We've got aerospace suppliers asking for an automated fibre placement machine that lays carbon tows on big skin moulds and also on slim round mandrels, without a second machine. I want a moving-gantry type: two gantries on one pair of floor beds, each with its own head. We'd sell about two a year. It's premium equipment, so spend where it buys accuracy and uptime. We have a normal heavy-machine works: plate and sheet cutting, welding, machining, grinding, paint and a big assembly hall, plus outside founders, gear cutters, moulders and electronics people.

Each gantry has to cover 9.5 m of mould length and 3.4 m of width, with surfaces 0.5 to 1.1 m above the floor. The main head lays courses at least 180 mm wide in any direction and follows slopes up to 20° along and across the mould. The second lays at least 90 mm. It also does mandrels 0.5 to 1 m across, over 3.4 m of length, turned by our machine; the customers' trolleys hold the mandrel centre 1,270 mm above the floor. Tow is 12.7 mm prepreg with backing film, on 3-inch cores 254 mm long, up to 3 kg and 128 mm across. Press it down with 10 N per mm of course, lay at up to 50 m/min, and manage courses as short as 150 mm. Tows should land within 1 mm.

The bay is 24 by 9 m with 6 m under the hook, and the slab takes 55 t. There's 400 V three-phase and air at 0.6 MPa. Access for service has to meet ISO 14122, and the machine must stop if anyone walks in.

---

## What the courses and moulds demand

180 mm needs 15 tows of 12.7 mm. I take 16, which split into two equal banks: 203.2 mm. The second head gets eight, 101.6 mm. At 10 N/mm the wide course needs 2,032 N on its roller.

Masses are estimates until weighed: 14 t a gantry, 2.6 t for saddle, ram, wrist and head, 1.8 t without the saddle, 0.3 t for the head.

## Choices that set the layout

| Question | Taken | Alternative, and why it loses |
|---|---|---|
| Where do the spools ride? | On the head | On the saddle: 16 flat tows are 203 mm wide, the wrist's bore is 64 mm, and ±190° of turn would wind them up outside it |
| X drive | Rack and pinion | Ball screw: 50 mm across and 16.8 m long, it whips near 40 rpm; 50 m/min at 20 mm lead needs 2,500 |
| Z drive | Two ball screws | One gives about 15 kN; 1.8 t weighs 17.7 kN if the balancers lose their gas |
| Second beam's height | 2,500 mm | At the first beam's 2,900 mm, the level head's axis stops at 1,492 mm, above the mandrel's 1,270 |
| Second wrist | Swivel, cranked fork, roll | A copy of the first tilts only ±25° along the beds and can't face a mandrel |
| Lane tools | Alternate lanes on two faces of a wedge | One face: M16 cylinders don't fit at 12.7 mm pitch; at 25.4 they do |

The gantries stand back to back, so the second faces the mandrel stocks. Travel is 16,800 − 2×2,500 (carriages) − 2×105 − 2×400 (buffers) = 10,790 mm for each, with the other out of its way.

## Beds, columns and a stiff beam

Each bed is five welded modules, levelled on screws and grouted 25 mm deep. Half-length rails at the ends make the rails bridge the module joints. Twelve size 45 blocks carry a gantry: 137 kN / 12 = 11.4 kN each on average.

The beam is a 970 by 1,030 mm box of 19 to 20 mm plate. With I = 1.3×10¹⁰ mm⁴, the 25.5 kN that saddle, ram, wrist and head weigh bend it 0.034 mm at the middle of 5.6 m. Doubling the plate adds 3.6 t a beam and takes the machine past 55 t. The Y rails stand 750 mm apart because the ram hangs 570 mm ahead of them: 25.5 × 570 / 750 = 19 kN on each rail.

## What each axis needs and gets

| Axis | Drive | Gives | Needs |
|---|---|---|---|
| X | 4 × 27 N m, 16:1 | 25.5 kN, 60 m/min | 14 t at 1.8 m/s² |
| Y | 2 × 12.7 N m, 15:1 | 7.5 kN, 60 m/min | 2.6 t at 2.8 m/s² |
| Z | 2 × 27 N m, 2:1 belts | 30.5 kN, 32 m/min | 17.7 kN, of which balancers carry 16 |
| A, across | 27 N m, 249:1 | 4.9 kN m | Head level: 0.3 t × 0.9 m = 2.6 kN m, plus yoke |
| B, along | 2 × 16 N m, 171:1 | 3.2 kN m | Head at 25°: 0.6 kN m, plus cradle |
| C | 7.2 N m, 150:1 | 0.86 kN m | About 61 kg m² at 14 rad/s² |
| Fork tilt | 2 × 16 N m, 171:1 | 3.2 kN m | Level: 0.3 t × 0.5 m = 1.5 kN m |

The second head's swivel and roll use the C drive. Peak X thrust is 64 / 4 = 16 kN a pinion, on gearbox necks rated 20 kN; on Y it is 10 against 12 kN. An air cylinder on A adds 2.7 kN × 0.25 m = 0.68 kN m with the head level.

The fork is cranked 280 mm forward. Its bridge lies 262 mm above the tilt axis, while the head's hood reaches 352 mm from its centre line, so without the crank the level head would strike the bridge.

## Sixteen tows to one roller

Spools stand on a 490 mm radius, 191 mm apart, which leaves 63 mm between full ones. The resulting 1,300 mm ring sets the Y travel: at ±1,900 mm it is 53 mm from the column's toe, and the end buffers use 50. That holds with the head upright: leaning 20° outward, the ring strikes the column first, so the control must shorten the Y travel as A tilts.

Each spool has a powder brake steered by a dancer, and a take-up for its film. Each lane has a clamp, a restart roller and a knife. The knives sit low, so cut to nip is about 67 + 55 (a quarter of the 70 mm roller) = 122 mm. They shear against a hardened comb; 47 N from a 10 mm cylinder, less its return spring, must prove enough. A vortex cooler chills the wedge so that the tows can be pushed.

## Making two a year

At this volume nothing repays a mould or a pattern. Structures are cut plate and bar, welded, stress-relieved, then ground and bored at their seats.

| Pieces | Material | Process and what it asks |
|---|---|---|
| Bed bases and decks, beam floor, face and roof | S355 | Sawn wide flats; decks ground for rails |
| Bed webs, column walls, ribs | S355 | Laser-cut flat plates, no formed corners |
| Soles, column flanges, saddle plates | S355, 38 mm | Plasma-cut, ground, drilled |
| Wrist walls, yoke, cradle | S355 | Cut plate, bored for reducers |
| Drive plates, trunnions, nut blocks | C45 | Sawn or turned, then drilled |
| Skirts, saddle covers | S235 | Laser-cut, folded |
| Creel discs, cheeks | 6061-T6 | Laser-cut, drilled; cheeks milled |
| Lane modules | 6061-T6 | Sawn bar, milled from both faces |
| Rims, lids, hood | 5052-H32 | Laser-cut; rims rolled, hood folded |
| Knives, combs | O1 | Hardened and ground |
| Tow wheels | Acetal | Turned |
| Railings, ladders | S235 | Sawn and bent tube, bar |

Guides, racks, screws, reducers, servos, brakes, cylinders, chains, bellows and heaters are bought.

## Lines through the moving axes

Both X chains start beside one supply post near the middle of the tray. Lines continue through two Y chains, a Z chain and the ram, then the hollow C and roll axes. Every servo has its own cable.

## Building and reaching it

Set and grout the beds; add rails, blocks, soles, X drives and columns; bolt on the beam; hang saddle, ram and wrist; then fit chains and railings. Hatches in the column feet let the X motors out. Spools come off downward past the nose, and two screws free the compaction roller.

## Check against the brief

| Target | Verdict |
|---|---|
| 9.5 m length, 3.4 m width | Met: 10.79 and 3.8 m each. The two heads share only the middle 5 m of the beds, so a longer mould can't be laid end to end by both |
| Surfaces 0.5 to 1.1 m high | Met: 0.35 to 1.35 m; second head 0.27 to 1.27 m |
| Slopes of 20° | Along: met, as B tilts ±25° and 10.79 − 2×0.36 = 10.07 m stay in reach. Across: missed at the edges. The roller reaches ±1.4 m on a crowned mould, not ±1.7; in a hollow one it gets there, with the ram at 1.2 m. Reaching ±1.7 m on a crowned one takes 0.3 m more travel a side and a machine 8.45 m wide: does the buyer need 20° out to the edge? |
| Courses 180 and 90 mm, any direction | Met: 203 and 102 mm, ±190° |
| Spools | Met: room for 128 mm, and 3-inch chucks for cores 245 to 280 mm long |
| 10 N/mm | Not shown yet: two 50 mm cylinders give 2,356 N, about 1,980 after friction. The nose's weight adds to that: its slides, feed motor and valves alone are 9.9 kg, 91 N on a 20° slope. That makes 2,071 N, too close to 2,032 on an estimated friction: weigh the whole nose, measure the force, and fit wider cylinders if it falls short |
| 50 m/min | On moulds, axes and feed met; heating to be tested: 3 kW leaves 17.7 kJ/m². Missed round a mandrel: the chucks turn at 36°/s, which is 9 to 19 m/min at 0.5 to 1 m across. They need reducers that may turn at 32 rpm, of 2,500 / 32 = 78:1 at most, whose 1.5 kN m must be checked against the heaviest mandrel |
| 150 mm course | Met: about 122 mm |
| Tows within 1 mm | To be tested |
| Mandrels 0.5 to 1 m, 3.4 m laid | Reach met: from 450 mm, over 3.8 m. Courses along a 0.5 m mandrel to be tested: the roller's 12 mm of rubber must sink 51² / 500 = 5 mm at its middle |
| Bay 24 × 9 × 6 m | Running: met in width and height, 7.85 m and 5.38 m with the ram up; the length, 21.0 m, grows as the curtains move out and must be checked. Erecting: missed, as the front ram enters its guides from above with its top at 6.17 m; it must be joined to the saddle on the floor first |
| 55 t | Met by estimate for the machine alone: 2×14 + 33.6×0.5 + 3.2 = 48 t. Moulds, trolleys and mandrels share the other 7 t, so the buyer must give their masses |
| 400 V, 0.6 MPa | Voltage and pressure met: servos take 400 V, heaters 230 V from phase to neutral, cylinders 0.6 MPa. Connected load and air flow are still to be added up |
| ISO 14122 | Missed: the railing is 947 mm high, not 1,100, the ladders' lowest rungs are 1.4 and 1.0 m up, the front cage starts at 3.15 m, not 3.0 at most, and nothing guards the beam's front edge. It needs taller hoops, steps, a longer cage and a rail between walkway and chains |
| Stops if someone walks in | Missed on the long sides, which need a fence. The ends have light curtains, but the front one stands too near: the ring, tilted 25°, comes within 0.75 m of it, and a gantry takes 0.55 s to stop from 1 m/s, in which a person walks 0.88 m. ISO 13855 adds about 1.1 m for reaching over a curtain 1.17 m high, so the front posts must move out by at least 1.25 m, plus the controls' delay. The machine then takes 22.3 m of the bay. In the other 1.7 m the rear posts must move out too, as a 1 m mandrel turns only 1.0 m from them: enough only if the heaviest stops within (1.0 + 1.7 − 1.1) / 1.6 = 1 s, delays included, which must be checked |
| Premium cost | Not costed |

Also open: the stocks don't slide, so mandrel shafts must suit 4.64 m between jaws; if the customers' don't, one stock needs a slide. Two gantries meeting at full speed carry 14 kJ, all that their four buffers absorb, so the drives must be off by then. The safety controller must compare the X read heads and stop both in time: at 1.8 m/s² that takes 2 × 0.28 = 0.56 m between buffers, plus its delay. A saddle hitting its end at peak thrust brings 1.3 + 1.0 = 2.3 kJ to a 2 kJ buffer; its drive current needs a limit there.

The model that follows has none of these changes yet, and all but the last hold up its release:

1. Fence the long sides and move both curtains out, the rear one far enough for the faster chucks.
2. Rework railings, ladders and cages.
3. Set the gantries' spacing and the saddle's current limit.
4. Get the buyer's answers on edge slopes, which set the beam's length, on mould and mandrel masses, and on mandrel shafts.
5. Choose the chucks' reducers.
6. Rewrite the front ram's erecting order.

design.py (build123d, millimetres) builds the pieces and their assembly, and ends with product, the parts list, where each made piece names the folder of its shop programs. Part 1 of 7:

FILE: design.py
"""Moving-gantry fibre placement machine: two gantries on one pair of floor beds."""

import functools
import math
from contextlib import contextmanager
from typing import NamedTuple

from build123d import *


# ---------------------------------------------------------------- sizes
# x runs across the beds, y along them, z up. Each piece is drawn about the datum of its sub-assembly.

UP, DOWN, LEFT, RIGHT, FRONT, BACK = (0, 0, 1), (0, 0, -1), (-1, 0, 0), (1, 0, 0), (0, -1, 0), (0, 1, 0)
ALONG = {"X": RIGHT, "Y": BACK, "Z": UP}

# Stock plate and sheet
THICK, PLATE, DISC, CHEEK, LUG, TAB, TREAD, SKIN, SHEET = 38, 19.05, 15.88, 12.7, 9.53, 6.35, 4.76, 3.04, 1.9
FABRIC, SHEET_BEND = 1.5, 3

# ISO metric screws: pitch, ISO 273 holes, counterbores, and heads with their keys.
# Cap screws are of class 12.9, the others of 10.9; all are fitted with thread locker but the levelling screws, which the grout locks.
PITCH = {3: 0.5, 4: 0.7, 5: 0.8, 6: 1, 8: 1.25, 10: 1.5, 12: 1.75, 16: 2, 20: 2.5}
CLEARANCE = {3: 3.4, 4: 4.5, 5: 5.5, 6: 6.6, 8: 9, 10: 11, 12: 13.5, 16: 17.5, 20: 22}
COUNTERBORE = {3: 6.5, 4: 8, 5: 10, 6: 11, 8: 15, 10: 18, 12: 20, 16: 26, 20: 33}
CAP_HEAD = {3: (5.5, 2.5), 4: (7, 3), 5: (8.5, 4), 6: (10, 5), 8: (13, 6), 10: (16, 8), 12: (18, 10), 16: (24, 14), 20: (30, 17)}
BUTTON_HEAD = {4: (7.6, 2.5), 5: (9.5, 3), 6: (10.5, 4), 8: (14, 5)}
HEX_HEAD = {10: (16, 6.4), 12: (18, 7.5), 16: (24, 10), 20: (30, 12.5)}
STANDARD = {"Cap screw": "ISO4762", "Button screw": "ISO7380", "Hex bolt": "ISO4017", "Set screw": "ISO4026"}
RUN, SLIP, PRESS, SHRINK = 0.1, 0.04, 0.02, 0.04  # play or interference on a diameter
H7, K5, BOND = 0.02, 0.01, 0.03  # over size: a reamed hole, a shaft in a bearing, and a seat for retaining compound
LEAD_IN = 0.8  # the chamfer at the mouth of a fitted bore
DOWELS = {10: ("Small dowel", 24), 16: ("Large dowel", 35)}  # ISO 2338, with their lengths
# Each weldment is stress-relieved at 600 C. Its seats, shoulders and joint faces are then ground, and its bores and holes cut in line.
# All cut edges of plate and sheet are deburred and broken 0.2 to 0.5 before painting.

# Beds
BED_X, BED_START, MODULE, MODULES = 2800, 770, 3360, 5
BED_END = BED_START + MODULES * MODULE
BASE_Z, DECK_Z, BASE_HALF, DECK_HALF, WEB_X = (25, 85), (310, 350), 225, 165, 152
X_RAIL_X, X_PINION_X = 125, 21
BELLOWS_HALF, BELLOWS_Z, PLEAT, DEEP_PLEAT = 210, (340, 515), 22, 30
OUTRIGGER, OUTRIGGER_X, OUTRIGGER_Z = 770, 170, (95, 340)
BUFFER, LONG_BUFFER, X_BUFFER_Z = 105, 400, 439  # the long ones keep room for the packed bellows between the gantries

# Gantries: the datum lies in the middle of the machine, in the columns' front face
FRONT_Y, REAR_Y, FRONT_BEAM_Z, REAR_BEAM_Z = 2200, 7900, 2900, 2500
TOE, HEEL, COLUMN_HALF = -710, 1790, 190
SOLE_Z, FOOT_Z, TOE_Z, KNEE_Z = (420, 458), (458, 498), 1030, 1565
LEAN, RAKE = 0.135, 0.25  # slopes of a column's inner face and back
HAUNCH_X, HAUNCH_DROP, NECK = -690, 395, 830
SKIRT_HALF, SKIRT_Z = 315, (400, 570, 650)
X_BLOCKS_Y, X_DRIVES_Y = (-610, 540, 1690), (-360, 1440)

# Beam: the datum lies in its underside
BEAM_HALF, BEAM_Y, BEAM_HIGH, BEAM_WALL, PAD = 2990, (-70, 900), 1030, 20, 20
CURTAIN_HALF, CURTAIN_Y, CURTAIN_HIGH = 3120, -220, 1055
Y_RAILS_Z, Y_DRIVE_X, Y_DRIVE_Z, Y_REACH = (140, 890), 520, 500, 1900  # the ring clears the column with the buffer pressed home
WALKWAY_Y, RAILING_Y, RAILING_HIGH, RAILING_HALF = 1400, 1350, 930, 2960
LADDER_X, LADDER_Y, LADDER_Z, RUNG_PITCH, CAGE_X, CAGE_Z = 3220, (450, 950), (-1710, 1890), 280, 3900, (260, 1877)

# Saddle, and the ram, whose datum is the wrist's A axis
FRONT_SADDLE_X, REAR_SADDLE_X, FRONT_LIFT, REAR_LIFT, Z_STROKE = -1005, 650, 350, 520, 1000
SADDLE_HALF, SADDLE_Y, SADDLE_Z, TOWER_Y, TOWER_Z = 670, (-198, -160), (15, 1040), (-330, -292), (150, 1300)
RAM_Y, RAM_LOWEST, RAM_HALF, RAM_WALL, RAM_FOOT, RAM_TOP = -660, -1085, 250, 16, 215, 2117
Z_RAIL_X, Z_BLOCKS_Z, SCREW_X, SCREW_Y, NUT_Z = 190, (240, 930), 355, 140, (730, 920)
CAP_HALF, CAP_Y, CAP_TOP, BELT_CENTRES = 505, (-410, 240), 2560, 330

# Wrist and head; a head's datum is the top of its ring
WRIST_HALF, WRIST_DEEP, YOKE_HALF, YOKE_DEEP, B_DROP = 268, 370, 280, 387, 415
CRANK, STRUT_Z, STRUT_Y = 275, 580, -480
RING, RING_HIGH, SPINDLE_Z = 1300, 130, (-142, -412)
TOW, LANES, NOSE_HALF, NOSE_Z, NIP_Z, ROLLER, WEDGE_ANGLE = 12.7, 16, 121, -440, -860, 70, 10
FORK_HALF, FORK_ARM, FORK_DEEP, FORK_DROP = 370, 80, 130, 300
FORK_REACH, FORK_RAKE = 280, 45  # the fork is cranked toward the stocks, so that the head swings level past its bridge

# Around the gantries
TRAY_X, TRAY_HALF, TRAY_Z, TRAY_HIGH, TRAY_START, TRAY_BAY, TRAY_BAYS = -3670, 230, 2950, 165, 60, 3600, 5
BARRIER_X, BARRIER_Y, BARRIER_HIGH = 3070, -545, 1220
STOCK_X, STOCK_Y, STOCK_AXIS, STOCK_HIGH = 2900, BED_END + OUTRIGGER + 400, 1270, 1590
FAR_BARRIER_Y = STOCK_Y + 1500

X_FIRST = BED_START + BUFFER - (FRONT_Y + TOE)
REAR_X_LAST = BED_END - BUFFER - (REAR_Y - TOE)
X_GAP = REAR_Y - FRONT_Y - 2 * (HEEL + LONG_BUFFER)
A_RANGE, B_RANGE, C_RANGE, FORK_RANGE, PRESS_STROKE, DANCER_SWING = 95, 25, 190, (-40, 95), 20, 35
COMPACTION = round(10 * TOW * LANES)  # newtons, 10 for each millimetre of the course
LANE_STROKE, LANE_GAP = 5, 4  # clamps and pinch rollers meet the tow before their cylinders bottom

STEEL, MILD, ALLOY, SOFT_ALLOY, SHAFT = "structural steel S355", "mild steel S235", "aluminium 6061-T6", "aluminium 5052-H32", "steel C45"
GREY, RED, YELLOW, BLACK, WHITE = "#a3a9b3 paint", "#c0392f paint", "#dcb92e paint", "#17181d paint", "#d5d8e0 paint"
BRIGHT, DARK, WINE, ANODISED = "steel", "#2b2c33 paint", "#6b1f35 paint", "aluminium"
NON_STICK = "#55585f paint"  # a sprayed PTFE coat

# ---------------------------------------------------------------- features

CUT = Mode.SUBTRACT
SHAPES, PIECES, THREADS = {}, {}, []


def listed(entry):
    """Enters a piece in the parts list, and builds it once."""

    def enter(make):
        folder = make.__name__.removeprefix("make_")

        @functools.cache
        @functools.wraps(make)
        def built():
            THREADS.clear()
            shape = make()
            PIECES[folder] = {**entry, **({"threads": THREADS[:]} if THREADS else {})}
            return shape

        SHAPES[folder] = built
        return built

    return enter


def made(material, finish, **more):
    return listed({"material": material, "finish": finish, **more})


def bought(name, finish, grams=None, material=SHAFT, **more):
    return listed({"bought": name, "finish": finish, "material": material, **({"grams": grams} if grams else {}), **more})


class Frame(NamedTuple):
    """The datum of a sub-assembly. A left-hand one has its x reversed."""

    origin: Vector = Vector()
    x: Vector = Vector(RIGHT)
    y: Vector = Vector(BACK)
    z: Vector = Vector(UP)

    def way(self, v):
        u, v, w = v
        return self.x * u + self.y * v + self.z * w

    def point(self, p):
        return self.origin + self.way(p)

    def __mul__(self, inner):
        return Frame(self.point(inner.origin), self.way(inner.x), self.way(inner.y), self.way(inner.z))


def at(x=0, y=0, z=0, up=UP, right=None, turn=0):
    """A frame at a point: its z along up, its x along right, then turned about its z."""
    along = Vector(right or (BACK if up[0] else RIGHT)).rotate(Axis((0, 0, 0), up), turn)
    return Frame(Vector(x, y, z), along, Vector(up).cross(along), Vector(up))


HERE, MIRRORED = Frame(), Frame(x=Vector(LEFT))
HANDS, TURNS = (MIRRORED, HERE), (HERE, at(turn=180))


def across(axis, at):
    """The sketch plane across an axis. Its coordinates are y z, x z or x y."""
    return {"X": Plane((at, 0, 0), (0, 1, 0), RIGHT), "Y": Plane((0, at, 0), (1, 0, 0), FRONT), "Z": Plane((0, 0, at), (1, 0, 0), UP)}[axis]


def outline(plane, corners):
    """A closed sketch through corners (u, v), or (u, v, radius) where one is rounded."""
    with BuildSketch(plane) as sketch:
        Polygon(*[c[:2] for c in corners], align=None)
        for radius in {c[2] for c in corners if len(c) > 2 and c[2]}:
            spots = [Vector(c[:2]) for c in corners if c[2:] == (radius,)]
            fillet([v for v in sketch.vertices() if any((Vector(v) - s).length < 0.001 for s in spots)], radius)
    return sketch.sketch


def oblong(u0, u1, v0, v1, radius=0):
    return [(u0, v0, radius), (u1, v0, radius), (u1, v1, radius), (u0, v1, radius)]


def both_sides(half):
    """An outline that is symmetric about u = 0, from its right half."""
    return [*half, *[(-c[0], *c[1:]) for c in reversed(half) if c[0]]]


def grid(us, vs):
    return [(u, v) for u in us for v in vs]


def pm(size, about=0):
    return (about - size, about + size)


def polar(radius, angle, about=(0, 0)):
    return (about[0] + radius * math.cos(math.radians(angle)), about[1] + radius * math.sin(math.radians(angle)))


def circle(diameter, count, first=0, about=(0, 0)):
    return [polar(diameter / 2, first + k * 360 / count, about) for k in range(count)]


def spaced(first, last, count):
    return [first + (last - first) * k / (count - 1) for k in range(count)]


def block(xs, ys, zs, mode=Mode.ADD):
    with Locations((sum(xs) / 2, sum(ys) / 2, sum(zs) / 2)):
        Box(abs(xs[1] - xs[0]), abs(ys[1] - ys[0]), abs(zs[1] - zs[0]), mode=mode)


def prism(axis, span, corners, mode=Mode.ADD):
    extrude(outline(across(axis, min(span)), corners), abs(span[1] - span[0]), dir=ALONG[axis], mode=mode)


def rounds(axis, span, diameter, centres=((0, 0),), mode=Mode.ADD):
    with BuildSketch(across(axis, min(span))) as sketch:
        with Locations(*centres):
            Circle(diameter / 2)
    extrude(sketch.sketch, abs(span[1] - span[0]), dir=ALONG[axis], mode=mode)


def bores(axis, span, diameter, centres=((0, 0),)):
    rounds(axis, span, diameter, centres, CUT)


def panel(corners, thickness):
    """A plate through corners in space; its thickness lies along that vector."""
    extrude(Face(Wire.make_polygon(corners)), Vector(thickness).length, dir=thickness)


def folded(axis, span, line, thickness, radius):
    """A folded sheet. line: the sharp corners of its outer face, which turns left at each of them."""
    line = [Vector(c) for c in line]
    normals = [Vector(a.Y - b.Y, b.X - a.X).normalized() for a, b in zip(line, line[1:])]
    mitres = [normals[0], *[(m + n) / (1 + m.dot(n)) for m, n in zip(normals, normals[1:])], normals[-1]]
    bent = [0, *[1] * (len(line) - 2), 0]
    outer = [(c.X, c.Y, (radius + thickness) * k) for c, k in zip(line, bent)]
    inner = [(c.X + m.X * thickness, c.Y + m.Y * thickness, radius * k) for c, m, k in zip(line, mitres, bent)]
    prism(axis, span, outer + inner[::-1])


def pleated(axis, span, pitch, section, pleat=PLEAT):
    """Bellows fabric. section(depth): the corners of its outline, drawn in by that depth."""
    folds = 2 * round(abs(span[1] - span[0]) / pitch)
    walls = [section(depth) + section(depth + FABRIC)[::-1] for depth in (0, pleat)]
    faces = [Face(Wire.make_polygon([across(axis, s).from_local_coords(c) for c in walls[k % 2]])) for k, s in enumerate(spaced(*span, folds + 1))]
    loft(faces, ruled=True, clean=False)


def turned(profile, mode=Mode.ADD):
    """A body of revolution about z through corners (diameter, z)."""
    revolve(outline(Plane.XZ, [(c[0] / 2, *c[1:]) for c in profile]), Axis.Z, mode=mode)


class Bolts(NamedTuple):
    """A set of screws: where their heads bear, the way they point, and the thickness that they clamp."""

    d: int
    length: int
    grip: float
    way: tuple
    heads: list
    kind: str = "Cap screw"

    def seats(self):
        return [Plane(head, z_dir=-Vector(self.way)) for head in self.heads]

    def within(self, *frames):
        """The same screws at each of these frames, as the piece under them sees them."""
        return self._replace(way=tuple(frames[0].way(self.way)), heads=[tuple(f.point(head)) for f in frames for head in self.heads])


def bolts(d, length, grip, way, face, centres, kind="Cap screw"):
    axis = "XYZ"[[abs(v) for v in way].index(1)]
    return Bolts(d, length, grip, way, [tuple(across(axis, face).from_local_coords(c)) for c in centres], kind)


def at_each(centres, z=0, **more):
    return [at(u, v, z, **more) for u, v in centres]


def sink(screws, steps):
    """Cuts a stepped hole at each screw: corners (diameter, depth under the head)."""
    tool = Solid.revolve(Face(Wire.make_polygon([(d / 2, 0, -z) for d, z in [(0, steps[0][1]), *steps, (0, steps[-1][1])][: -1 if steps[-1][0] == 0 else None]])), 360, Axis.Z)
    with Locations(*[seat.location for seat in screws.seats()]):
        add(tool, mode=CUT)


def clearance(screws, recess=0):
    """Clearance holes, with a counterbore where the head lies under the face."""
    hole, head = CLEARANCE[screws.d], COUNTERBORE[screws.d]
    sink(screws, [*([(head, -recess), (head, 0)] if recess else []), (hole, 0), (hole, screws.grip)])


def tapped(screws, through=0):
    """Tapped holes: through a wall of that thickness, or blind with room under the tip."""
    d, pitch, start = screws.d, PITCH[screws.d], screws.grip
    end = start + through if through else math.ceil(screws.length + 1.5 * pitch)
    floor = math.ceil(end + 2 * pitch)
    sink(screws, [(d, start), (d, end), *([] if through else [(d - pitch, end), (d - pitch, floor), (0, floor + 0.3 * (d - pitch))])])
    for seat in screws.seats():
        thread(d, seat.origin - seat.z_dir * start, seat.origin - seat.z_dir * end)


def mounting_holes(screws):
    """The blind tapped holes of a bought unit, drawn as deep as their threads."""
    end = math.ceil(screws.length + 1.5 * PITCH[screws.d])
    tapped(screws, end - screws.grip)


def dowels(d, way, face, centres):
    """Pins that lie half on each side of a joint's face. They point into the piece that they are pressed in."""
    name, long = DOWELS[d]
    return bolts(d, long, long / 2, way, face - sum(way) * long / 2, centres, name)


def pin_seats(pins, depth):
    sink(pins, [(pins.d - PRESS, pins.grip), (pins.d - PRESS, pins.grip + depth)])


def pin_holes(pins, thickness):
    sink(pins, [(pins.d + H7, pins.grip - thickness), (pins.d + H7, pins.grip)])


def lead_in(diameter, way, face, centres=((0, 0),)):
    """Chamfers the mouth of a bore that runs this way from a face."""
    sink(bolts(0, 0, 0, way, face, centres), [(diameter + 2 * LEAD_IN, 0), (diameter - 2 * LEAD_IN, 2 * LEAD_IN)])


def thread(d, start, end, male=False, pitch=None):
    THREADS.append({"male": male, "d": d, "pitch": pitch or PITCH[d], "from": list(Vector(start)), "to": list(Vector(end))})


# ---------------------------------------------------------------- screws


@functools.cache
def make_screw(kind, d, length):
    tip = min(0.12 * d, 0.6)
    shank = [(0, -length), (d - 2 * tip, -length), (d, tip - length), (d, 0)]
    with BuildPart() as screw:
        if kind == "Hex bolt":
            flats, high = HEX_HEAD[d]
            turned([*shank, (0, 0)])
            prism("Z", (0, high), circle(flats / math.cos(math.pi / 6), 6))
        elif kind == "Set screw":
            turned([*shank, (0, 0)])
            prism("Z", (-0.45 * d, 0), circle(d / 2 / math.cos(math.pi / 6), 6), CUT)
        else:
            head, key = (CAP_HEAD if kind == "Cap screw" else BUTTON_HEAD)[d]
            high = d if kind == "Cap screw" else 0.55 * d
            crown = [(head, high)] if kind == "Cap screw" else [(head, 0.35 * high), (0.5 * head, high)]
            turned([(0, -length), (d, -length), (d, 0), (head, 0), *crown, (0, high)])
            prism("Z", (0.45 * high, high), circle(key / math.cos(math.pi / 6), 6), CUT)
    return screw.part


def dowel(d):
    long = DOWELS[d][1]
    with BuildPart() as part:
        turned([(0, 0), (d - 1, 0), (d, 2), (d, long - 2), (d - 1, long), (0, long)])
    return part.part


@listed({"bought": "ISO2338 10x24"})
def make_small_dowel():
    return dowel(10)


@listed({"bought": "ISO2338 16x35"})
def make_large_dowel():
    return dowel(16)


# ---------------------------------------------------------------- guides, motors and gearing (bought)

RAIL_HIGH, BLOCK_HIGH, FLANGE_BLOCK_HIGH, BLOCK_LONG = 38, 70, 60, 153
GUIDE = "linear roller guide size 45"
BLOCK_SCREWS = bolts(12, 55, THICK, DOWN, BLOCK_HIGH + THICK, grid(pm(30), pm(30)))  # size 45 square block: M12 on 60 x 60
FLANGE_BLOCK_SCREWS = bolts(10, 35, 15, UP, FLANGE_BLOCK_HIGH - 15, grid(pm(50), pm(40)))  # size 45 flange block: 100 x 80
Y_RAIL, Z_RAIL, RAIL_HALF, RAIL_PITCH, RACK_PITCH = BEAM_HALF, 1870, 22.5, 105, 210
SHOULDER = (12, 7)  # width and height of the strip that a master rail is pushed against


def rail_section(play=0):
    return both_sides([(RAIL_HALF + play, 0), (RAIL_HALF + play, 12), (17 + play, 18), (17 + play, 24), (RAIL_HALF + play, 30), (RAIL_HALF + play, RAIL_HIGH + play)])


def rail_screws(length):
    """Size 45 rail: M12 at a pitch of 105."""
    count = int((length - 40) // RAIL_PITCH)
    return bolts(12, 40, 21, DOWN, 21, [(0, length / 2 + RAIL_PITCH * (k - count / 2)) for k in range(count + 1)])


def rail(length):
    """The rail, its set of ISO 4762 M12 x 40 screws and their flush caps are drawn as one"""
    screws = rail_screws(length)
    tip, centres = screws.grip - screws.length, [head[:2] for head in screws.heads]
    with BuildPart() as part:
        prism("Y", (0, length), rail_section())
        rounds("Z", (tip, 0), screws.d, centres)
        for centre in centres:
            thread(screws.d, (*centre, 0), (*centre, tip), male=True)
    return part.part


@bought(GUIDE, BRIGHT)
def make_x_rail():
    return rail(MODULE)


@bought(GUIDE, BRIGHT)
def make_x_end_rail():
    """Half a length at each end of the bed, so that the rails bridge the modules' joints."""
    return rail(MODULE / 2)


@bought(GUIDE, BRIGHT)
def make_y_rail():
    return rail(Y_RAIL)


@bought(GUIDE, BRIGHT)
def make_z_rail():
    return rail(Z_RAIL)


def rail_shoulder(length):
    with BuildPart() as part:
        block((RAIL_HALF, RAIL_HALF + SHOULDER[0]), (0, length), (0, SHOULDER[1]))
    return part.part


@made(STEEL, GREY)
def make_x_shoulder():
    return rail_shoulder(MODULE)


@made(STEEL, GREY)
def make_y_shoulder():
    return rail_shoulder(2 * Y_RAIL)


@made(STEEL, GREY)
def make_z_shoulder():
    return rail_shoulder(Z_RAIL)


@bought(GUIDE, BRIGHT, 3200)
def make_guide_block():
    with BuildPart() as part:
        block(pm(43), pm(53), (8, BLOCK_HIGH))
        block(pm(42), pm(BLOCK_LONG / 2), (8, BLOCK_HIGH - 10))
        prism("Y", pm(BLOCK_LONG), rail_section(RUN / 2), CUT)
        mounting_holes(BLOCK_SCREWS)
    return part.part


@bought(GUIDE, BRIGHT, 3300)
def make_flange_block():
    with BuildPart() as part:
        block(pm(60), pm(53), (FLANGE_BLOCK_HIGH - 15, FLANGE_BLOCK_HIGH))
        block(pm(40), pm(BLOCK_LONG / 2), (8, FLANGE_BLOCK_HIGH - 3))
        prism("Y", pm(BLOCK_LONG), rail_section(RUN / 2), CUT)
        clearance(FLANGE_BLOCK_SCREWS)
    return part.part


class Servo(NamedTuple):
    """An IEC-style flange motor. Its face is z = 0, its shaft points down."""

    flange: int
    pilot: float
    circle: int
    screw: int
    shaft: int
    reach: int
    long: int

    def screws(self):
        return bolts(self.screw, {6: 20, 8: 25, 10: 30, 12: 30}[self.screw], 12, DOWN, 12, circle(self.circle, 4, 45))

    def plug(self):
        """The mouth of its one socket, for power, brake and encoder."""
        return (0, self.flange / 2 + 26, round(0.7 * self.long) - 30)


LARGE, MIDDLE, SMALL, LEAST = Servo(180, 114.3, 200, 12, 35, 65, 310), Servo(155, 130, 165, 10, 32, 58, 290), Servo(130, 110, 145, 8, 24, 50, 200), Servo(100, 80, 115, 6, 19, 40, 185)
LARGE_SERVO = "AC servo motor 400 V 7 kW 27 N m 2500 rpm (3200 at most) with brake and absolute encoder"
MIDDLE_SERVO = "AC servo motor 400 V 4 kW 12.7 N m 3000 rpm with brake and absolute encoder"
SMALL_SERVO = "AC servo motor 400 V 2.5 kW 16 N m 1500 rpm with brake and absolute encoder"
LEAST_SERVO = "AC servo motor 400 V 1.5 kW 7.2 N m 2000 rpm with brake and absolute encoder"


def servo_case(size):
    half, stator = size.flange / 2, round(0.7 * size.long)
    with BuildPart() as part:
        prism("Z", (0, stator), oblong(-half, half, -half, half, 8))
        corner = size.circle / 2 / math.sqrt(2) - size.screw
        for sx, sy in grid(pm(1), pm(1)):
            block((sx * corner, sx * half), (sy * corner, sy * half), (12, stator), CUT)
        turned([(0, stator), (size.flange - 8, stator), (size.flange - 8, size.long - 8), (size.flange - 24, size.long), (0, size.long)])
        rounds("Z", (-3, 0), size.pilot - SLIP)
        rounds("Y", (half - 12, size.plug()[1]), 28, [(0, size.plug()[2])])
        bores("Z", (-3, stator), size.shaft + RUN)
        bores("Z", (20, stator - 20), half + 1)
        clearance(size.screws())
    return part.part


def parallel_key(shaft, span, mode=Mode.ADD):
    """A key to DIN 6885, or the keyway for it."""
    wide, play = 6 if shaft <= 22 else 8 if shaft <= 30 else 10 if shaft <= 38 else 12, 0.3 if mode is CUT else 0
    block(pm(wide / 2), (0, shaft / 2 + 2.5 + play), span, mode)


def servo_rotor(size):
    stator = round(0.7 * size.long)
    with BuildPart() as part:
        rounds("Z", (-size.reach, stator - 1), size.shaft)
        parallel_key(size.shaft, (4 - size.reach, -10))
        rounds("Z", (20.05, stator - 20.05), size.flange / 2)
    return part.part


def servo_seat(size, z):
    """The pilot recess and tapped holes for a motor that stands on height z."""
    bores("Z", (z - 4, z), size.pilot)
    tapped(size.screws().within(at(z=z)))


@bought(LARGE_SERVO, DARK, 26000)
def make_large_servo():
    return servo_case(LARGE)


@bought(LARGE_SERVO, BRIGHT, 7000)
def make_large_rotor():
    return servo_rotor(LARGE)


@bought(MIDDLE_SERVO, DARK, 14000)
def make_middle_servo():
    return servo_case(MIDDLE)


@bought(MIDDLE_SERVO, BRIGHT, 4500)
def make_middle_rotor():
    return servo_rotor(MIDDLE)


@bought(SMALL_SERVO, DARK, 9500)
def make_small_servo():
    return servo_case(SMALL)


@bought(SMALL_SERVO, WINE, 9500)
def make_swing_servo():
    return servo_case(SMALL)


@bought(SMALL_SERVO, BRIGHT, 2500)
def make_small_rotor():
    return servo_rotor(SMALL)


@bought(LEAST_SERVO, DARK, 5200)
def make_least_servo():
    return servo_case(LEAST)


@bought(LEAST_SERVO, BRIGHT, 1200)
def make_least_rotor():
    return servo_rotor(LEAST)


def input_sleeve(size, reach, diameter):
    """A reducer's input gear, keyed to the shaft of a motor whose face is z = 0."""
    with BuildPart() as part:
        rounds("Z", (0.05 - reach, -4.05), diameter)
        bores("Z", (-size.reach - 0.05, 0), size.shaft)
        parallel_key(size.shaft, (-size.reach, 0), CUT)
    return part.part


class RackDrive(NamedTuple):
    """A planetary gearbox with a pinion. Its face is z = 0, its output points down."""

    servo: Servo
    ratio: int
    flange: int
    pilot: int
    circle: int
    screw: int
    shaft: int
    long: int
    module: int
    plate: int
    mesh: tuple  # how far the plate slides each way in x and y, to set the pinion in its rack

    def pitch_diameter(self):
        return self.module * 100 / math.pi  # 30 teeth at 19.5 degrees

    def screws(self):
        return bolts(self.screw, 40, DRIVE_PLATE, UP, -DRIVE_PLATE, circle(self.circle, 4, 45))

    def plate_screws(self):
        return bolts(12, 45, DRIVE_PLATE, DOWN, 0, grid(pm(self.plate / 2 - 18), pm(self.plate / 2 - 18)))


DRIVE_PLATE, PINION_REACH, SUN_Z = 20, 125, 35
X_DRIVE, Y_DRIVE = RackDrive(LARGE, 16, 150, 130, 165, 12, 40, 190, 4, 250, (2, 0)), RackDrive(MIDDLE, 15, 120, 110, 135, 10, 32, 150, 3, 210, (0, 2))
X_GEARBOX, Y_GEARBOX = "planetary gearbox 16:1, size 140, long neck with taper roller bearings for 20 kN", "planetary gearbox 15:1, size 115, long neck with taper roller bearings for 12 kN"
X_RACK, Y_RACK = "helical rack set, module 4, hardened and ground", "helical rack set, module 3, hardened and ground"


def gearbox_case(drive):
    """Its neck carries the output bearing down to the pinion."""
    half, top, nose = drive.flange / 2, drive.servo.flange / 2, 10 * drive.module - PINION_REACH + 5
    with BuildPart() as part:
        prism("Z", (0, 35), oblong(-half, half, -half, half, 8))
        rounds("Z", (35, drive.long - 35), drive.flange - 6)
        prism("Z", (drive.long - 35, drive.long), oblong(-top, top, -top, top, 8))
        rounds("Z", (-15, 0), drive.pilot - SLIP)
        rounds("Z", (nose, -15), drive.pilot - 25)
        bores("Z", (nose, 20), drive.shaft + RUN)
        bores("Z", (20, 60), 80 + RUN)
        bores("Z", (60, drive.long), 55 + RUN)
        servo_seat(drive.servo, drive.long)
        mounting_holes(drive.screws())
    return part.part


def gearbox_output(drive):
    with BuildPart() as part:
        rounds("Z", (-PINION_REACH, 21), drive.shaft)
        parallel_key(drive.shaft, (-PINION_REACH, 10 * drive.module - PINION_REACH))
        rounds("Z", (20.05, 59.95), 80)
        bores("Z", (SUN_Z, 60), 55 + RUN)
    return part.part


def pinion(drive):
    """Keyed and shrunk on; drawn to its pitch circle."""
    with BuildPart() as part:
        rounds("Z", (-PINION_REACH, 10 * drive.module - PINION_REACH), drive.pitch_diameter())
        bores("Z", (-PINION_REACH, 0), drive.shaft - SHRINK)
        parallel_key(drive.shaft, (-PINION_REACH, 0), CUT)
    return part.part


def drive_plate(drive):
    half = drive.plate / 2
    with BuildPart() as part:
        prism("Z", (-DRIVE_PLATE, 0), oblong(-half, half, -half, half))
        bores("Z", (-DRIVE_PLATE, 0), drive.pilot)
        lead_in(drive.pilot, DOWN, 0)
        clearance(drive.screws())
        with BuildSketch(Plane.XY) as slots:
            with Locations(*drive.plate_screws().heads):
                SlotCenterPoint((0, 0), drive.mesh, CLEARANCE[12])
        extrude(slots.sketch, -DRIVE_PLATE, dir=UP, mode=CUT)
    return part.part


def drive_window(drive, frame, thickness):
    """The opening and tapped holes for a rack drive in the plate that carries it."""
    sink(Bolts(0, 0, 0, DOWN, [(0, 0, 0)]).within(frame), [(drive.circle + 28, DRIVE_PLATE), (drive.circle + 28, DRIVE_PLATE + thickness)])
    tapped(drive.plate_screws().within(frame), thickness)


def rack_screws(drive, length):
    count, grip = int((length - 100) // RACK_PITCH), 10 * drive.module - 11
    return bolts(8, grip + 16, grip, DOWN, grip, [(-4.5 * drive.module - 2, length / 2 + RACK_PITCH * (k - count / 2)) for k in range(count + 1)])


def rack(drive, length):
    """Drawn up to its pitch line, x = 0."""
    with BuildPart() as part:
        block((1 - 9 * drive.module, 0), (0, length), (0, 10 * drive.module - 1))
        clearance(rack_screws(drive, length), 10)
    return part.part


@bought(X_GEARBOX, DARK, 18500)
def make_x_gearbox():
    return gearbox_case(X_DRIVE)


@bought(X_GEARBOX, BRIGHT, 3500)
def make_x_gearbox_output():
    return gearbox_output(X_DRIVE)


@bought(X_GEARBOX, BRIGHT, 1500)
def make_x_gearbox_input():
    return input_sleeve(LARGE, X_DRIVE.long - SUN_Z, 55)


@bought(X_RACK, BRIGHT)
def make_x_pinion():
    return pinion(X_DRIVE)


@bought(X_RACK, BRIGHT)
def make_x_rack():
    return rack(X_DRIVE, MODULE)


@made(SHAFT, "blackened steel")
def make_x_drive_plate():
    return drive_plate(X_DRIVE)


@bought(Y_GEARBOX, DARK, 9500)
def make_y_gearbox():
    return gearbox_case(Y_DRIVE)


@bought(Y_GEARBOX, BRIGHT, 2200)
def make_y_gearbox_output():
    return gearbox_output(Y_DRIVE)


@bought(Y_GEARBOX, BRIGHT, 900)
def make_y_gearbox_input():
    return input_sleeve(MIDDLE, Y_DRIVE.long - SUN_Z, 55)


@bought(Y_RACK, BRIGHT)
def make_y_pinion():
    return pinion(Y_DRIVE)


@bought(Y_RACK, BRIGHT)
def make_y_rack():
    return rack(Y_DRIVE, Y_RAIL)


@made(SHAFT, "blackened steel")
def make_y_drive_plate():
    return drive_plate(Y_DRIVE)


BUFFER_ACROSS, BUFFER_FLANGE, BUFFER_STROKE, BUFFER_HOLE, BUFFER_TUBE, LONG_STUD = 80, 15, 75, 50, 170, (20, 30)
SADDLE_BUFFER_STROKE = 50
BUFFER_SCREWS = bolts(8, 30, BUFFER_FLANGE, DOWN, BUFFER_FLANGE, grid(pm(29), pm(29)))


def safety_buffer(stroke):
    """Its plunger is drawn fast in its tube"""
    head = BUFFER_FLANGE + BUFFER_STROKE
    with BuildPart() as part:
        turned([(0, -BUFFER_TUBE), (BUFFER_HOLE - 2, -BUFFER_TUBE), (BUFFER_HOLE - 2, head - stroke), (20, head - stroke), (20, head), (40, head), (40, BUFFER), (0, BUFFER)])
        block(pm(BUFFER_ACROSS / 2), pm(BUFFER_ACROSS / 2), (0, BUFFER_FLANGE))
        clearance(BUFFER_SCREWS)
    return part.part


@bought("hydraulic safety buffer 48 x 275 with front flange, stroke 75, 3 kJ at 47 kN", "blackened steel", 2600)
def make_buffer():
    """Four stop a gantry from full speed (7 kJ and its drives' thrust)."""
    return safety_buffer(BUFFER_STROKE)


@bought("hydraulic safety buffer 48 x 275 with front flange, stroke 50, 2 kJ at 47 kN", "blackened steel", 2800)
def make_saddle_buffer():
    """It stops a saddle from full speed, and is home before the ring meets a column."""
    return safety_buffer(SADDLE_BUFFER_STROKE)


def buffer_seat(frame, thickness):
    """The buffer's tube passes through its stop, and its flange bears on the side that is struck."""
    sink(Bolts(0, 0, 0, DOWN, [(0, 0, 0)]).within(frame), [(BUFFER_HOLE, 0), (BUFFER_HOLE, thickness)])
    tapped(BUFFER_SCREWS.within(frame), thickness if thickness <= THICK else 0)


@bought("hydraulic crane buffer 63 x 400 with M20 stud, stroke 125, 3.5 kJ", "blackened steel", 6000)
def make_long_buffer():
    """Its plunger is drawn fast in its tube"""
    d, long = LONG_STUD
    with BuildPart() as part:
        turned([(0, -long), (d, -long), (d, 0), (63, 0), (63, 255), (36, 255), (36, LONG_BUFFER - 20), (60, LONG_BUFFER - 20), (60, LONG_BUFFER), (0, LONG_BUFFER)])
        thread(d, (0, 0, 0), (0, 0, -long), male=True)
    return part.part


SCALE = "absolute tape scale, self-adhesive"
READ_HEAD_SCREWS = bolts(5, 16, 8, DOWN, 8, grid([0], pm(32)))


def scale_tape(length):
    with BuildPart() as part:
        block(pm(6), (0, length), (0, 1.5))
    return part.part


@bought(SCALE, BRIGHT)
def make_x_scale():
    return scale_tape(MODULES * MODULE)


@bought(SCALE, BRIGHT)
def make_y_scale():
    return scale_tape(2 * Y_REACH + 200)


@bought("read head for an absolute tape scale, safety-rated, 5 V", "#2456a4 paint", 260, ALLOY)
def make_read_head():
    with BuildPart() as part:
        block(pm(12), pm(40), (0, 8))
        block(pm(12), pm(22), (0, BLOCK_HIGH - 2.5))
        clearance(READ_HEAD_SCREWS)
    return part.part


def ring(inside, outside, span):
    with BuildPart() as part:
        rounds("Z", span, outside)
        bores("Z", span, inside)
    return part.part


SMALL_HOLE, MIDDLE_HOLE, LARGE_HOLE, BUSH_WALL, BUSH_LONG = 14, 50, 80, 3, 20  # where cables pass a plate


def bush(hole):
    """Its flange lies on z = 0."""
    bore, flange = hole - 2 * BUSH_WALL, hole + 2 * BUSH_WALL
    with BuildPart() as part:
        turned([(bore, -BUSH_LONG), (hole - RUN, -BUSH_LONG), (hole - RUN, 0), (flange, 0), (flange, BUSH_WALL), (bore + 2, BUSH_WALL), (bore, BUSH_WALL - 1)])
    return part.part


@bought("cable bush for a 14 hole", "black rubber", material="rubber")
def make_small_bush():
    return bush(SMALL_HOLE)


@bought("cable bush for a 50 hole", "black rubber", material="rubber")
def make_middle_bush():
    return bush(MIDDLE_HOLE)


@bought("cable bush for an 80 hole", "black rubber", material="rubber")
def make_large_bush():
    return bush(LARGE_HOLE)


STUD_HIGH = 25


@bought("earthing weld boss with M8 stud, nut and washers", "zinc steel", material=MILD)
def make_earth_stud():
    with BuildPart() as part:
        turned([(0, 0), (30, 0), (30, 10), (8, 10), (8, STUD_HIGH), (0, STUD_HIGH)])
        prism("Z", (10, 17), circle(15, 6))
    return part.part


# ---------------------------------------------------------------- beds
# Datum: the floor under a module's front end, on its centre line; +x is the outer side.

FOOT_X, FOOT_PITCH, FOOT_PAIR, FOOT_END = 195, 410, 160, 150
FOOT_STATIONS = [MODULE / 2 + FOOT_PITCH * k for k in range(-3, 4)]
JACK_PAD, PUSH_BLOCKS_Y = (50, 100), (350, MODULE - 350)
JACKS = grid(pm(FOOT_X), [y + FOOT_PAIR / 2 for y in FOOT_STATIONS])
JACK_SCREWS = bolts(20, 90, 90 + PLATE - BASE_Z[1], DOWN, 90 + PLATE, JACKS, "Hex bolt")
PUSH_BLOCK_HIGH, BLOCK_ANCHORS = 50, grid([BASE_HALF + 55], pm(32))
ANCHORS = grid(pm(FOOT_X), [FOOT_END, MODULE - FOOT_END, *[y - FOOT_PAIR / 2 for y in FOOT_STATIONS]])
LIFTING_HOLE, POCKET = (90, 600, 215), (170, 200)
MODULE_BOLTS = bolts(16, 35, PLATE, FRONT, PLATE, [(-85, 145)], "Hex bolt")
MODULE_DOWEL = dowels(16, FRONT, 0, [(-100, 235)])
X_RAILS = [at(x, 0, DECK_Z[1]) for x in pm(X_RAIL_X)]
X_RACK_AT, X_SCALE_X = at(X_PINION_X - 64, 0, DECK_Z[1]), 50
OUTRIGGER_SCREWS = bolts(16, 55, THICK, BACK, -THICK, [(55, 285), (115, 285), (126, 125)])
X_BUFFER_AT = at(90, 0, X_BUFFER_Z, BACK)
OUTRIGGER_LINE = [(128, OUTRIGGER_Z[0]), (OUTRIGGER_X, OUTRIGGER_Z[0]), (OUTRIGGER_X, OUTRIGGER_Z[1]), (85, OUTRIGGER_Z[1])]
OUTRIGGER_SPAN, OUTRIGGER_BEND = (SKIN + PLATE - OUTRIGGER, -THICK), 6
END_FRAME_SCREWS = bolts(6, 16, SKIN, BACK, -OUTRIGGER, [(158, 365), (158, 420), (158, 472), (92, 472)], "Button screw")
BED_EARTH = at(WEB_X, MODULE / 4, 250, RIGHT)
OUTRIGGER_FOOT = bolts(10, 25, 0, UP, OUTRIGGER_Z[0], [(148, SKIN + PLATE / 2 - OUTRIGGER)])


@made(STEEL, GREY)
def make_bed_base():
    with BuildPart() as part:
        block(pm(BASE_HALF), (0, MODULE), BASE_Z)
        tapped(JACK_SCREWS, BASE_Z[1] - BASE_Z[0])
        bores("Z", BASE_Z, CLEARANCE[20], ANCHORS)
    return part.part


@made(STEEL, GREY)
def make_bed_web():
    """Half a module long, to fit the laser's table"""
    with BuildPart() as part:
        prism("X", (WEB_X - PLATE, WEB_X), [(POCKET[0], BASE_Z[1]), (MODULE / 2, BASE_Z[1]), (MODULE / 2, DECK_Z[0]), (PLATE, DECK_Z[0]), (PLATE, POCKET[1]), (*POCKET, 20)])
        bores("X", (0, WEB_X), LIFTING_HOLE[0], [LIFTING_HOLE[1:]])
    return part.part


@made(STEEL, GREY)
def make_bed_end():
    with BuildPart() as part:
        block(pm(WEB_X), (0, PLATE), (BASE_Z[1], DECK_Z[0]))
        bores("Y", (0, PLATE), 80, [(0, 190)])
        clearance(MODULE_BOLTS)
        tapped(MODULE_BOLTS.within(TURNS[1]), PLATE)
        pin_holes(MODULE_DOWEL, PLATE)
        pin_seats(MODULE_DOWEL.within(TURNS[1]), PLATE)
        tapped(OUTRIGGER_SCREWS.within(*HANDS), PLATE)
    return part.part


@made(STEEL, GREY)
def make_bed_rib():
    with BuildPart() as part:
        block(pm(WEB_X - PLATE), pm(PLATE / 2), (BASE_Z[1], DECK_Z[0]))
        bores("Y", pm(PLATE), 80, [(0, 190)])
    return part.part


@made(STEEL, GREY)
def make_bed_deck():
    with BuildPart() as part:
        block(pm(DECK_HALF), (0, MODULE), DECK_Z)
        tapped(rail_screws(MODULE).within(*X_RAILS), DECK_Z[1] - DECK_Z[0])
        tapped(rack_screws(X_DRIVE, MODULE).within(X_RACK_AT))
    return part.part


@made(STEEL, BRIGHT)
def make_levelling_pad():
    """A levelling screw stands on it until the grout, which is poured in between the pads, has set."""
    with BuildPart() as part:
        block(pm(JACK_PAD[0] / 2), pm(JACK_PAD[1] / 2), (0, PLATE))
    return part.part


@bought("epoxy machine grout, poured 25 deep", "#6a675f paint", 68000, "resin")
def make_grout():
    """It bonds to base, pads and anchor studs, and carries the levelled module on its whole base. The anchors are tightened once it has set."""
    with BuildPart() as part:
        block(pm(BASE_HALF), (0, MODULE), (0, BASE_Z[0]))
        for x, y in JACKS:
            block(pm(JACK_PAD[0] / 2, x), pm(JACK_PAD[1] / 2, y), (0, PLATE), CUT)
        bores("Z", (0, BASE_Z[0]), 20 + SLIP, ANCHORS + JACKS)
    return part.part


@bought("side alignment block with M16 push screw", "blackened steel")
def make_push_block():
    """It sets the bed straight. Block and screw are drawn as one"""
    axis = (0, BASE_Z[0] + 10)
    with BuildPart() as part:
        block((BASE_HALF + 25, BASE_HALF + 85), pm(50), (0, PUSH_BLOCK_HIGH))
        bores("Z", (0, PUSH_BLOCK_HIGH), CLEARANCE[12], BLOCK_ANCHORS)
        rounds("X", (BASE_HALF, BASE_HALF + 110), 16, [axis])
        prism("X", (BASE_HALF + 110, BASE_HALF + 120), circle(27.7, 6, 0, axis))
    return part.part


@bought("concrete anchor bolt M12 with hexagon head", "blackened steel")
def make_block_anchor():
    """Drawn from the floor up."""
    flats, high = HEX_HEAD[12]
    with BuildPart() as part:
        rounds("Z", (0, PUSH_BLOCK_HIGH), 12)
        prism("Z", (PUSH_BLOCK_HIGH, PUSH_BLOCK_HIGH + high), circle(flats / math.cos(math.pi / 6), 6))
    return part.part


def anchor(high):
    """Drawn from the floor up; the rest is bonded into the foundation."""
    with BuildPart() as part:
        rounds("Z", (0, high + 34), 20)
        rounds("Z", (high, high + 3), 37)
        prism("Z", (high + 3, high + 21), circle(34.6, 6, 30))
    return part.part


@bought("bonded anchor stud M20 with washer and nut, long", "blackened steel")
def make_bed_anchor():
    return anchor(BASE_Z[1])


@bought("bonded anchor stud M20 with washer and nut", "zinc steel")
def make_floor_anchor():
    return anchor(PLATE)


@made(MILD, GREY)
def make_outrigger():
    with BuildPart() as part:
        folded("Y", OUTRIGGER_SPAN, OUTRIGGER_LINE, TREAD, OUTRIGGER_BEND)
    return part.part


@made(STEEL, GREY)
def make_outrigger_root():
    """It is also the end stop of the X axis."""
    top = X_BUFFER_Z + 45
    with BuildPart() as part:
        prism("Y", (-THICK, 0), [(95, OUTRIGGER_Z[0]), (OUTRIGGER_X, OUTRIGGER_Z[0]), (OUTRIGGER_X, top), (15, top), (15, 250)])
        clearance(OUTRIGGER_SCREWS)
        buffer_seat(X_BUFFER_AT, THICK)
    return part.part


@made(STEEL, GREY)
def make_outrigger_tip():
    with BuildPart() as part:
        prism("Y", (SKIN - OUTRIGGER, OUTRIGGER_SPAN[0]), [(125, OUTRIGGER_Z[0]), (OUTRIGGER_X, OUTRIGGER_Z[0]), (OUTRIGGER_X, 485), (80, 485), (80, OUTRIGGER_Z[1])])
        tapped(END_FRAME_SCREWS, PLATE)
        tapped(OUTRIGGER_FOOT)
    return part.part


@bought("levelling foot M10 x 110 with lock nut", "zinc steel")
def make_levelling_foot():
    with BuildPart() as part:
        turned([(0, 0), (60, 0), (60, 5), (18, 14), (18, OUTRIGGER_Z[0] - 10), (10, OUTRIGGER_Z[0] - 10), (10, OUTRIGGER_Z[0] + 25), (0, OUTRIGGER_Z[0] + 25)])
        prism("Z", (OUTRIGGER_Z[0] - 8, OUTRIGGER_Z[0]), circle(18.5, 6))
        thread(10, (0, 0, OUTRIGGER_Z[0]), (0, 0, OUTRIGGER_Z[0] + 25), male=True)
    return part.part


@made(MILD, BLACK)
def make_bellows_end():
    with BuildPart() as part:
        prism("Y", (-OUTRIGGER, SKIN - OUTRIGGER), oblong(*pm(BELLOWS_HALF + 1), BELLOWS_Z[0], BELLOWS_Z[1] + 1, 3))
        clearance(END_FRAME_SCREWS.within(*HANDS))
    return part.part


def bed_bellows(span, pitch, pleat=PLEAT):
    """At the beds' ends it opens from 790 to 12,500 and has 340 pleats, of which fewer are drawn"""
    with BuildPart() as part:
        pleated("Y", span, pitch, lambda d: both_sides([(BELLOWS_HALF - d, BELLOWS_Z[0]), (BELLOWS_HALF - d, BELLOWS_Z[1] - d)]), pleat)
    return part.part


CLOTH = "#14151b fabric"


@bought("way bellows of coated fabric 420 x 175, front", CLOTH, material="fabric")
def make_front_bellows():
    return bed_bellows((BED_START - OUTRIGGER + SKIN, FRONT_Y + TOE - SKIN), 30)


@bought("way bellows of coated fabric 420 x 175, middle", CLOTH, material="fabric")
def make_middle_bellows():
    """With 225 deeper pleats it opens from 520 to 11,900, and leaves the buffers between the gantries their whole stroke."""
    return bed_bellows((FRONT_Y + HEEL + SKIN, REAR_Y - HEEL - SKIN), 40, DEEP_PLEAT)


@bought("way bellows of coated fabric 420 x 175, rear", CLOTH, material="fabric")
def make_rear_bellows():
    return bed_bellows((REAR_Y - TOE + SKIN, BED_END + OUTRIGGER - SKIN), 90)


# ---------------------------------------------------------------- carriage and column
# Datum: the floor under the column's front face, on the bed's centre line; +x is the outer side.

WALL_X = COLUMN_HALF - PLATE
X_BLOCKS = at_each(grid(pm(X_RAIL_X), X_BLOCKS_Y), DECK_Z[1])
X_DRIVES = [at(X_PINION_X, y, SOLE_Z[1] + DRIVE_PLATE) for y in X_DRIVES_Y]
X_READ_HEAD = at(X_SCALE_X, 200, SOLE_Z[0], DOWN)
FOOT_BOLTS = bolts(20, 70, FOOT_Z[1] - FOOT_Z[0], DOWN, FOOT_Z[1], grid([255], spaced(TOE + 90, HEEL - 90, 6)), "Hex bolt")
FOOT_DOWELS = dowels(16, DOWN, FOOT_Z[0], grid([255], (TOE + 320, HEEL - 320)))
BEAM_DOWELS = dowels(16, DOWN, 0, [(-728, 680), (-40, -36)])
CARRIAGE_MIDDLE, SKIRT_LONG = (TOE + HEEL) / 2, (HEEL - TOE) / 2
SKIRT_LINE = [(SKIRT_HALF, SKIRT_Z[0]), (SKIRT_HALF, SKIRT_Z[1]), (COLUMN_HALF + 1, SKIRT_Z[2])]
SKIRT_SCREWS = bolts(6, 12, SHEET, LEFT, SKIRT_HALF, grid(pm(SKIRT_LONG / 2 - 200), [sum(FOOT_Z) / 2]), "Button screw")
SKIRTS = [at(y=y) for y in pm(SKIRT_LONG / 2, CARRIAGE_MIDDLE)]
SKIRT_END_SCREWS = bolts(6, 16, SKIN, BACK, TOE - SKIN, grid(pm(140), [545]), "Button screw")
TAIL = at(y=TOE + HEEL, turn=180)
STOP_BOX_AT = at(0, TOE, 965, FRONT)
STOP_BOX_SCREWS = bolts(5, 16, 4, DOWN, 4, grid([0], pm(52)))
# An X motor, lifted off its gearbox, passes its hatch upright; the middle hatch serves the middle blocks
HATCHES, HATCH = [at(COLUMN_HALF, y, 885, RIGHT) for y in (*X_DRIVES_Y, 640)], (150, 200)
HATCH_SCREWS = bolts(6, 16, SKIN, DOWN, SKIN, grid(pm(HATCH[0] + 15), pm(HATCH[1] + 15)), "Button screw")
BEAM_BOLTS = [bolts(20, 60, THICK, UP, -THICK, row, "Hex bolt") for row in (grid([-728], spaced(20, 810, 4)), grid((-600, -220, 140), [-36]), grid((-620, -480), [866]))]
COLUMN_DUCT, WALL_DUCT, TOE_DUCT_Z, SOLE_DUCTS = (-80, 420), (300, 1080), 820, [(X_SCALE_X, 290), (X_RAIL_X, 340)]
COLUMN_EARTH = at(COLUMN_HALF, 110, 2000, RIGHT)
HAUNCH_RIBS_Y = spaced(150, NECK - 150, 3)


def inner_x(z):
    return -COLUMN_HALF - LEAN * (z - TOE_Z)


def back_y(z):
    return HEEL - RAKE * (z - TOE_Z)


INWARD = Vector(1, 0, LEAN).normalized() * PLATE


def lining_x(z):
    """The hidden face of the leaning plate."""
    return inner_x(z) + PLATE * math.hypot(1, LEAN)


def cross_plate(start, end, inner, trim=(0, 0)):
    """A plate between the column's sides, whose outer face runs from start to end (y, z), clockwise seen from outside."""
    a, b = Vector(0, *start), Vector(0, *end)
    run = (b - a).normalized()
    depth = Vector(0, run.Z, -run.Y) * PLATE
    a, b = a + run * trim[0], b - run * trim[1]
    with BuildPart() as part:
        edge = lambda p: (max(inner(p.Z), inner(p.Z + depth.Z)), p.Y, p.Z)
        panel([edge(a), edge(b), (WALL_X, b.Y, b.Z), (WALL_X, a.Y, a.Z)], depth)
    return part.part


@made(STEEL, GREY)
def make_carriage_sole():
    with BuildPart() as part:
        prism("Z", SOLE_Z, oblong(*pm(290), TOE, HEEL))
        clearance(BLOCK_SCREWS.within(*X_BLOCKS))
        for frame in X_DRIVES:
            drive_window(X_DRIVE, frame, THICK)
        tapped(FOOT_BOLTS.within(*HANDS), THICK)
        tapped(READ_HEAD_SCREWS.within(X_READ_HEAD), THICK)
        bores("Z", SOLE_Z, SMALL_HOLE, SOLE_DUCTS)
        tapped(bolts(*LONG_STUD, 0, FRONT, HEEL, [(X_RAIL_X, X_BUFFER_Z)]))
        pin_seats(FOOT_DOWELS.within(*HANDS), THICK)
    return part.part


@made(STEEL, GREY)
def make_foot_bar():
    with BuildPart() as part:
        block((SKIRT_HALF - SHEET - 142, SKIRT_HALF - SHEET), (TOE, HEEL), FOOT_Z)
        clearance(FOOT_BOLTS)
        pin_holes(FOOT_DOWELS, FOOT_BOLTS.grip)
        tapped(SKIRT_SCREWS.within(*SKIRTS))
    return part.part


@made(STEEL, GREY)
def make_foot_outer():
    with BuildPart() as part:
        prism("X", (WALL_X, COLUMN_HALF), [(TOE, FOOT_Z[1]), (HEEL, FOOT_Z[1]), (HEEL, TOE_Z), (back_y(KNEE_Z), KNEE_Z), (0, KNEE_Z), (TOE, TOE_Z)])
        for frame in HATCHES:
            prism("X", (WALL_X, COLUMN_HALF), oblong(*pm(HATCH[0], frame.origin.Y), *pm(HATCH[1], frame.origin.Z), 40), CUT)
        bores("X", (WALL_X, COLUMN_HALF), LARGE_HOLE, [WALL_DUCT])
        tapped(HATCH_SCREWS.within(*HATCHES), PLATE)
    return part.part


@made(STEEL, GREY)
def make_foot_inner():
    with BuildPart() as part:
        block((-COLUMN_HALF, -WALL_X), (TOE, HEEL), (FOOT_Z[1], TOE_Z))
    return part.part

@made(STEEL, GREY)
def make_toe_plate():
    with BuildPart() as part:
        block(pm(WALL_X), (TOE, TOE + PLATE), (FOOT_Z[1], TOE_Z))
        tapped(SKIRT_END_SCREWS, PLATE)
        tapped(STOP_BOX_SCREWS.within(STOP_BOX_AT), PLATE)
        bores("Y", (TOE, TOE + PLATE), SMALL_HOLE, [(0, TOE_DUCT_Z)])
    return part.part


@made(STEEL, GREY)
def make_heel_plate():
    with BuildPart() as part:
        block(pm(WALL_X), (HEEL - PLATE, HEEL), (FOOT_Z[1], TOE_Z))
        tapped(SKIRT_END_SCREWS.within(TAIL), PLATE)
    return part.part


@made(STEEL, GREY)
def make_instep_plate():
    return cross_plate((TOE, TOE_Z), (0, KNEE_Z), lining_x, (PLATE * math.cos(math.atan2(KNEE_Z - TOE_Z, -TOE)), 0))


@made(STEEL, GREY)
def make_column_diaphragm():
    low, high = KNEE_Z + 30, KNEE_Z + 30 + PLATE
    with BuildPart() as part:
        block((lining_x(low), WALL_X), (PLATE, back_y(high) - PLATE * math.hypot(1, RAKE)), (low, high))
        for y in (420, 1200):
            prism("Z", (low, high), oblong(-160, 80, *pm(260, y), 80), CUT)
    return part.part


@made(STEEL, GREY)
def make_column_flange():
    with BuildPart() as part:
        prism("Z", (-THICK, 0), oblong(HAUNCH_X - 75, COLUMN_HALF, *BEAM_Y))
        bores("Z", (-THICK, 0), 250, [COLUMN_DUCT])
        pin_seats(BEAM_DOWELS, THICK)
        for screws in BEAM_BOLTS:
            clearance(screws)
    return part.part


@made(STEEL, GREY)
def make_haunch_lip():
    with BuildPart() as part:
        block((HAUNCH_X - LUG, HAUNCH_X), (0, NECK), (-80, -THICK))
    return part.part


@made(STEEL, GREY)
def make_haunch_rib():
    """It stiffens the flange between two bolts."""
    with BuildPart() as part:
        prism("Y", pm(CHEEK / 2), [(HAUNCH_X - 75, -THICK), (HAUNCH_X - 75, -50), (HAUNCH_X - LUG, -80), (HAUNCH_X - LUG, -THICK)])
    return part.part


def column_outer(beam):
    shoulder = beam - HAUNCH_DROP
    with BuildPart() as part:
        prism("X", (WALL_X, COLUMN_HALF), [(0, KNEE_Z), (back_y(KNEE_Z), KNEE_Z), (back_y(shoulder), shoulder), (NECK, beam - THICK), (0, beam - THICK)])
    return part.part


def column_inner(beam):
    shoulder = beam - HAUNCH_DROP
    with BuildPart() as part:
        panel([(inner_x(z), y, z) for y, z in [(TOE, TOE_Z), (HEEL, TOE_Z), (back_y(shoulder), shoulder), (0, shoulder), (0, KNEE_Z)]], INWARD)
    return part.part


def haunch_outline(beam):
    shoulder = beam - HAUNCH_DROP
    return [(WALL_X, beam - THICK), (HAUNCH_X, beam - THICK), (HAUNCH_X, beam - 80), (inner_x(shoulder), shoulder), (inner_x(shoulder) + INWARD.X, shoulder + INWARD.Z)]


def column_front(beam):
    with BuildPart() as part:
        prism("Y", (0, PLATE), [*haunch_outline(beam), (lining_x(KNEE_Z), KNEE_Z), (WALL_X, KNEE_Z)])
    return part.part


def haunch_cheek(beam):
    with BuildPart() as part:
        prism("Y", (NECK - PLATE, NECK), [*haunch_outline(beam), (WALL_X, beam - HAUNCH_DROP + INWARD.Z)])
    return part.part
